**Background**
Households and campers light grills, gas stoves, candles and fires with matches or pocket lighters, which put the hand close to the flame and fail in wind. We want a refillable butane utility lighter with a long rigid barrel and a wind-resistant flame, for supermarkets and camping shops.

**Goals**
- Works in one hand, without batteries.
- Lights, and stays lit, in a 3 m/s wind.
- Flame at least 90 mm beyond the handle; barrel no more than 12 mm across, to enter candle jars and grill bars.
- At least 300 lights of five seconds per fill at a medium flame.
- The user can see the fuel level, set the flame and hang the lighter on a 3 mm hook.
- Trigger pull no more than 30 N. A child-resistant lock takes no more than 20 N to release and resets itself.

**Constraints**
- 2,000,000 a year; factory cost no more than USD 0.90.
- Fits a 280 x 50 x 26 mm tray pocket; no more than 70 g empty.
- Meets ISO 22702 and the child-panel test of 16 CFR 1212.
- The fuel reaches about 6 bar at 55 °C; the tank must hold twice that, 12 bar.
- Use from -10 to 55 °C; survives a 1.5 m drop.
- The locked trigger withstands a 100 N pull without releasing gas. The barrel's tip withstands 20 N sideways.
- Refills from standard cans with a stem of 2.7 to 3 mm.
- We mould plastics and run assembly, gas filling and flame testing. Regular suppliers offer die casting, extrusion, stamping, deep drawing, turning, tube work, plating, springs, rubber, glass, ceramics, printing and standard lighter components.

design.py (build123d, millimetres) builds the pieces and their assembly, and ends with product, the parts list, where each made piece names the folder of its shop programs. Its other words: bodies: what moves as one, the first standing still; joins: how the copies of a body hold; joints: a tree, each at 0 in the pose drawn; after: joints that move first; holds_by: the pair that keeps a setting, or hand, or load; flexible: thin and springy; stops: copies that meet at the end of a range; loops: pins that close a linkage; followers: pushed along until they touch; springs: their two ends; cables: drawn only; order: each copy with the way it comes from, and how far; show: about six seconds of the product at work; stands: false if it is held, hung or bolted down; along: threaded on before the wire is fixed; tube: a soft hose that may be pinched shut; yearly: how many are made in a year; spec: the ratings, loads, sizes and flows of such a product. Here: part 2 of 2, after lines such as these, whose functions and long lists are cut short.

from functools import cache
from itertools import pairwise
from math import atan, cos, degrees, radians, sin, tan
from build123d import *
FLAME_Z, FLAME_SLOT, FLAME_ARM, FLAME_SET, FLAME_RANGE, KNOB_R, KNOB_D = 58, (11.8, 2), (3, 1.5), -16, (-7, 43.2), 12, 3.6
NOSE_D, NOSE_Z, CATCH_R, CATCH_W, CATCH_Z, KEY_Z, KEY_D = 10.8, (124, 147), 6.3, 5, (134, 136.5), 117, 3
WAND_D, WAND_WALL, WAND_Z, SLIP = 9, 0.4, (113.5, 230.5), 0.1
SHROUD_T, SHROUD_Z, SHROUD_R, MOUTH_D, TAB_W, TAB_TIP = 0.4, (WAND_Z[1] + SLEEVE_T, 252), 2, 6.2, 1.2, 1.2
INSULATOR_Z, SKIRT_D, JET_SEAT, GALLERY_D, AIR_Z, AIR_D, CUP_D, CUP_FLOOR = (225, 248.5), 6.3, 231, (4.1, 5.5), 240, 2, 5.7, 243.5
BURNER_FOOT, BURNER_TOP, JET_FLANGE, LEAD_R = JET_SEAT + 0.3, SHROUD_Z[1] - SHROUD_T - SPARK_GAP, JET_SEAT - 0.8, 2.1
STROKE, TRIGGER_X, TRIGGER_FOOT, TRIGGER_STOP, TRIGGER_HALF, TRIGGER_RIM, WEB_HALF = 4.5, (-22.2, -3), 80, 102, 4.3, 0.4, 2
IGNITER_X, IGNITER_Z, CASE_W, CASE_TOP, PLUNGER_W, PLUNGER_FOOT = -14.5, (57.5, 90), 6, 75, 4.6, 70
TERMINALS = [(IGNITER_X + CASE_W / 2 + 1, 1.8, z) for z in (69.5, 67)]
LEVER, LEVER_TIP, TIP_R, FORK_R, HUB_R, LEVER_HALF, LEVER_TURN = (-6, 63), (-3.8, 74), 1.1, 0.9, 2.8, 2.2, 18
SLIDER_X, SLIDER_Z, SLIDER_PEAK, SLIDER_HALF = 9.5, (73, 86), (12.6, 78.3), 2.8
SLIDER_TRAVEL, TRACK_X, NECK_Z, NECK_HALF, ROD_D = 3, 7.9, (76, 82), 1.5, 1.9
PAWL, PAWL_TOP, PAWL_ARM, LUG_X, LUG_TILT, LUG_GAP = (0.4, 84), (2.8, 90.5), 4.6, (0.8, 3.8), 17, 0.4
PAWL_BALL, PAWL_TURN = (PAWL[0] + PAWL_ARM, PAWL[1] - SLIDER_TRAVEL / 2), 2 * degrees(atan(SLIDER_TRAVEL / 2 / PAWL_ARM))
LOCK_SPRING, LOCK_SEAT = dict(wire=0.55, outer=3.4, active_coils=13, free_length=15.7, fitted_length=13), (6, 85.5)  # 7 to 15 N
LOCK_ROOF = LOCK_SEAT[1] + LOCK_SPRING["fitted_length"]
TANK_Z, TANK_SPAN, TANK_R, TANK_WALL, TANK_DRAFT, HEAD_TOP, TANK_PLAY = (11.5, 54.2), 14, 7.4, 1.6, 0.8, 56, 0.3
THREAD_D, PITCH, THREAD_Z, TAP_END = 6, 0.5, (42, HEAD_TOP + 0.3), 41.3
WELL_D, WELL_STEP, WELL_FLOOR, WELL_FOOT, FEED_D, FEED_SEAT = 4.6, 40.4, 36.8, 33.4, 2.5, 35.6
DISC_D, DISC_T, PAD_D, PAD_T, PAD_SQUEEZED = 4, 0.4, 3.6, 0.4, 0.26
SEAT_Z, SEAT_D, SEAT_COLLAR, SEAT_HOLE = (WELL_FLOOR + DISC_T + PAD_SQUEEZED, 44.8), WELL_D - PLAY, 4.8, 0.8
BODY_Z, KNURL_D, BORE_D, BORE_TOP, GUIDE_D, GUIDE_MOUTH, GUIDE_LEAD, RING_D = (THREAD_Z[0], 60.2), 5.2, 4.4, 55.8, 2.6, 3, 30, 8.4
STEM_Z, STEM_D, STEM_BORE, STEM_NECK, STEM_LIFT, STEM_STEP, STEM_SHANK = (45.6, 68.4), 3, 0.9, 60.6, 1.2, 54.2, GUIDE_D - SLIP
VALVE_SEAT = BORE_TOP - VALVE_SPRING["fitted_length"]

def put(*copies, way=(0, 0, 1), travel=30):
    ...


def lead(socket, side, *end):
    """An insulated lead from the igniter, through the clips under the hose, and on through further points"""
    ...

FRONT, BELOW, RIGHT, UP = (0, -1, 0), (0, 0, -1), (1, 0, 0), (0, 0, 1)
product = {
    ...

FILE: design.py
    "joints": [
        {"name": "safety", "type": "slide", "on": "frame", "moves": "slider", "at": [SLIDER_X, 0, SLIDER_PEAK[1]], "axis": UP, "range": [0, SLIDER_TRAVEL]},
        {"name": "pawl", "type": "hinge", "on": "frame", "moves": "pawl", "at": [PAWL[0], 0, PAWL[1]], "axis": FRONT, "range": [0, PAWL_TURN]},
        {"name": "trigger", "type": "slide", "on": "frame", "moves": "trigger", "at": [IGNITER_X, 0, IGNITER_Z[1]], "axis": BELOW, "range": [0, STROKE],
         "after": {"safety": SLIDER_TRAVEL}},  # the igniter's spring returns it
        {"name": "gas lever", "type": "hinge", "on": "frame", "moves": "gas lever", "at": [LEVER[0], 0, LEVER[1]], "axis": FRONT, "range": [0, LEVER_TURN]},
        {"name": "flame", "type": "screw", "on": "frame", "moves": "valve", "at": [0, 0, FLAME_Z], "axis": UP, "pitch": PITCH, "range": FLAME_RANGE,
         "holds_by": ["Seat O-ring-1", "Tank head-1"]},
        {"name": "stem", "type": "slide", "on": "valve", "moves": "stem", "at": [0, 0, BORE_TOP], "axis": UP, "range": [0, STEM_LIFT]},
    ],
    "stops": [
        {"joint": "safety", "at": 0, "between": ["Safety slider-1", "Back shell-1"]},
        {"joint": "safety", "at": SLIDER_TRAVEL, "between": ["Safety slider-1", "Back shell-1"]},
        {"joint": "trigger", "at": 0, "between": ["Trigger-1", "Back shell-1"]},
        {"joint": "trigger", "at": STROKE, "between": ["Igniter plunger-1", "Igniter case-1"]},
        *[{"joint": "flame", "at": end, "between": ["Flame lever-1", "Front shell-1"]} for end in FLAME_RANGE],
    ],
    "loops": [{"between": ["slider", "pawl"], "type": "slot", "at": [PAWL_BALL[0], 0, PAWL_BALL[1]], "axis": FRONT, "along": RIGHT}],
    "followers": [
        {"joint": "gas lever", "between": ["Gas lever-1", "Trigger-1"], "toward": -1},  # once the valve is shut, it lies loose in the fork's play
        {"joint": "stem", "between": ["Valve stem-1", "Gas lever-1"], "toward": -1},
    ],
    "springs": [
        {"copy": "Lock spring-1", "from": ["slider", [LOCK_SEAT[0], 0, LOCK_SEAT[1]]], "to": ["frame", [LOCK_SEAT[0], 0, LOCK_ROOF]]},
        {"copy": "Valve spring-1", "from": ["stem", [0, 0, VALVE_SEAT]], "to": ["valve", [0, 0, BORE_TOP]]},
    ],
    "cables": [
        lead(TERMINALS[0], -0.55, (2, 2.3, WAND_Z[0] - 1.5), (0, LEAD_R, NOSE_Z[0]), (0, LEAD_R, JET_FLANGE)),  # high voltage
        lead(TERMINALS[1], 0.55, (2.6, 4, WAND_Z[0] - 1.5), (2.6, 4, KEY_Z + 1)),  # return; its bared end is pinched under the wand
    ],
    "order": [
        put("Back shell"),
        {"group": "tank", "steps": [
            put("Tank head"), put("Feed tube", travel=45), put("Tank", way=BELOW, travel=50),
            {"group": "refill", "steps": [put("Refill valve"), put("Refill O-ring")]}, put("@refill", way=BELOW),
            put("Metering disc"), put("Metering pad"),
            {"group": "valve", "steps": [
                put("Valve body"), put("Valve spring", way=BELOW),
                {"group": "stem", "steps": [put("Valve stem"), put("Stem plug", way=BELOW), put("Stem O-ring")]},
                put("@stem", way=BELOW), put("Valve seat", way=BELOW), put("Seat O-ring", way=BELOW)]},
            put("@valve"), put("Flame lever"), put("Gas lever", way=(-1, 0, 0))]},  # filled and set before the flame lever goes on
        put("@tank", way=FRONT),
        {"group": "wand", "steps": [
            put("Insulator"), put("Burner"),
            {"group": "jet", "steps": [put("Jet"), put("Gas hose", way=BELOW)]}, put("@jet", way=BELOW),
            put("Sleeve", travel=40), {"put": ["Wand-1"], "along": "Gas hose-1"}, put("Shroud")]},
        put("@wand", way=FRONT),  # leads and hose go into the clips, and the hose's end on the stem
        {"group": "trigger", "steps": [put("Igniter case", "Igniter plunger"), put("Trigger")]},
        put("@trigger", way=FRONT),
        {"group": "lock", "steps": [put("Safety slider"), put("Lock spring")]},
        put("@lock", way=FRONT), put("Lock pawl", way=FRONT),
        put("Front shell", way=FRONT), put("Screw-1", "Screw-2", way=(0, 1, 0)), put("Collar", travel=135),
    ],
    "show": [
        {"move": {"flame": 30}, "seconds": 1}, {"move": {"safety": SLIDER_TRAVEL}, "seconds": 0.8}, {"move": {"trigger": STROKE}, "seconds": 1},
        {"move": {"trigger": STROKE}, "seconds": 0.8}, {"move": {"trigger": 0}, "seconds": 0.7}, {"move": {"safety": 0}, "seconds": 0.7},
        {"move": {"flame": 0}, "seconds": 1},
    ],
    "stands": False,
    "spec": {
        "size": [44, None, 252], "grams": 60, "drop_mm": 1500, "celsius": [-10, 55], "hot": {"Burner-1": 300},
        "work": [{"drive": "trigger", "by": "finger", "out": "stem", "travel": STEM_LIFT}],
        "loads": [{"in": "Tank-1", "bar": 12}, {"joint": "trigger", "newtons": 100},
                  {"on": "Shroud-1", "newtons": 20, "way": FRONT, "at": [0, 0, SHROUD_Z[1]]}],
        "flows": [
            {"of": "butane", "bar": 2.5, "in": [0, 0, TANK_Z[0] + 4], "out": [(DISC_D + WELL_D) / 4, 0, WELL_FLOOR + DISC_T], "bore": 0.2},
            {"of": "butane", "bar": 2.5, "in": [0, 0, SEAT_Z[0] + 1], "out": [0, 0, JET_SEAT + 1], "bore": 0.3,
             "open": {"safety": SLIDER_TRAVEL, "trigger": STROKE}, "shut": {"trigger": 0}}],
    },
}
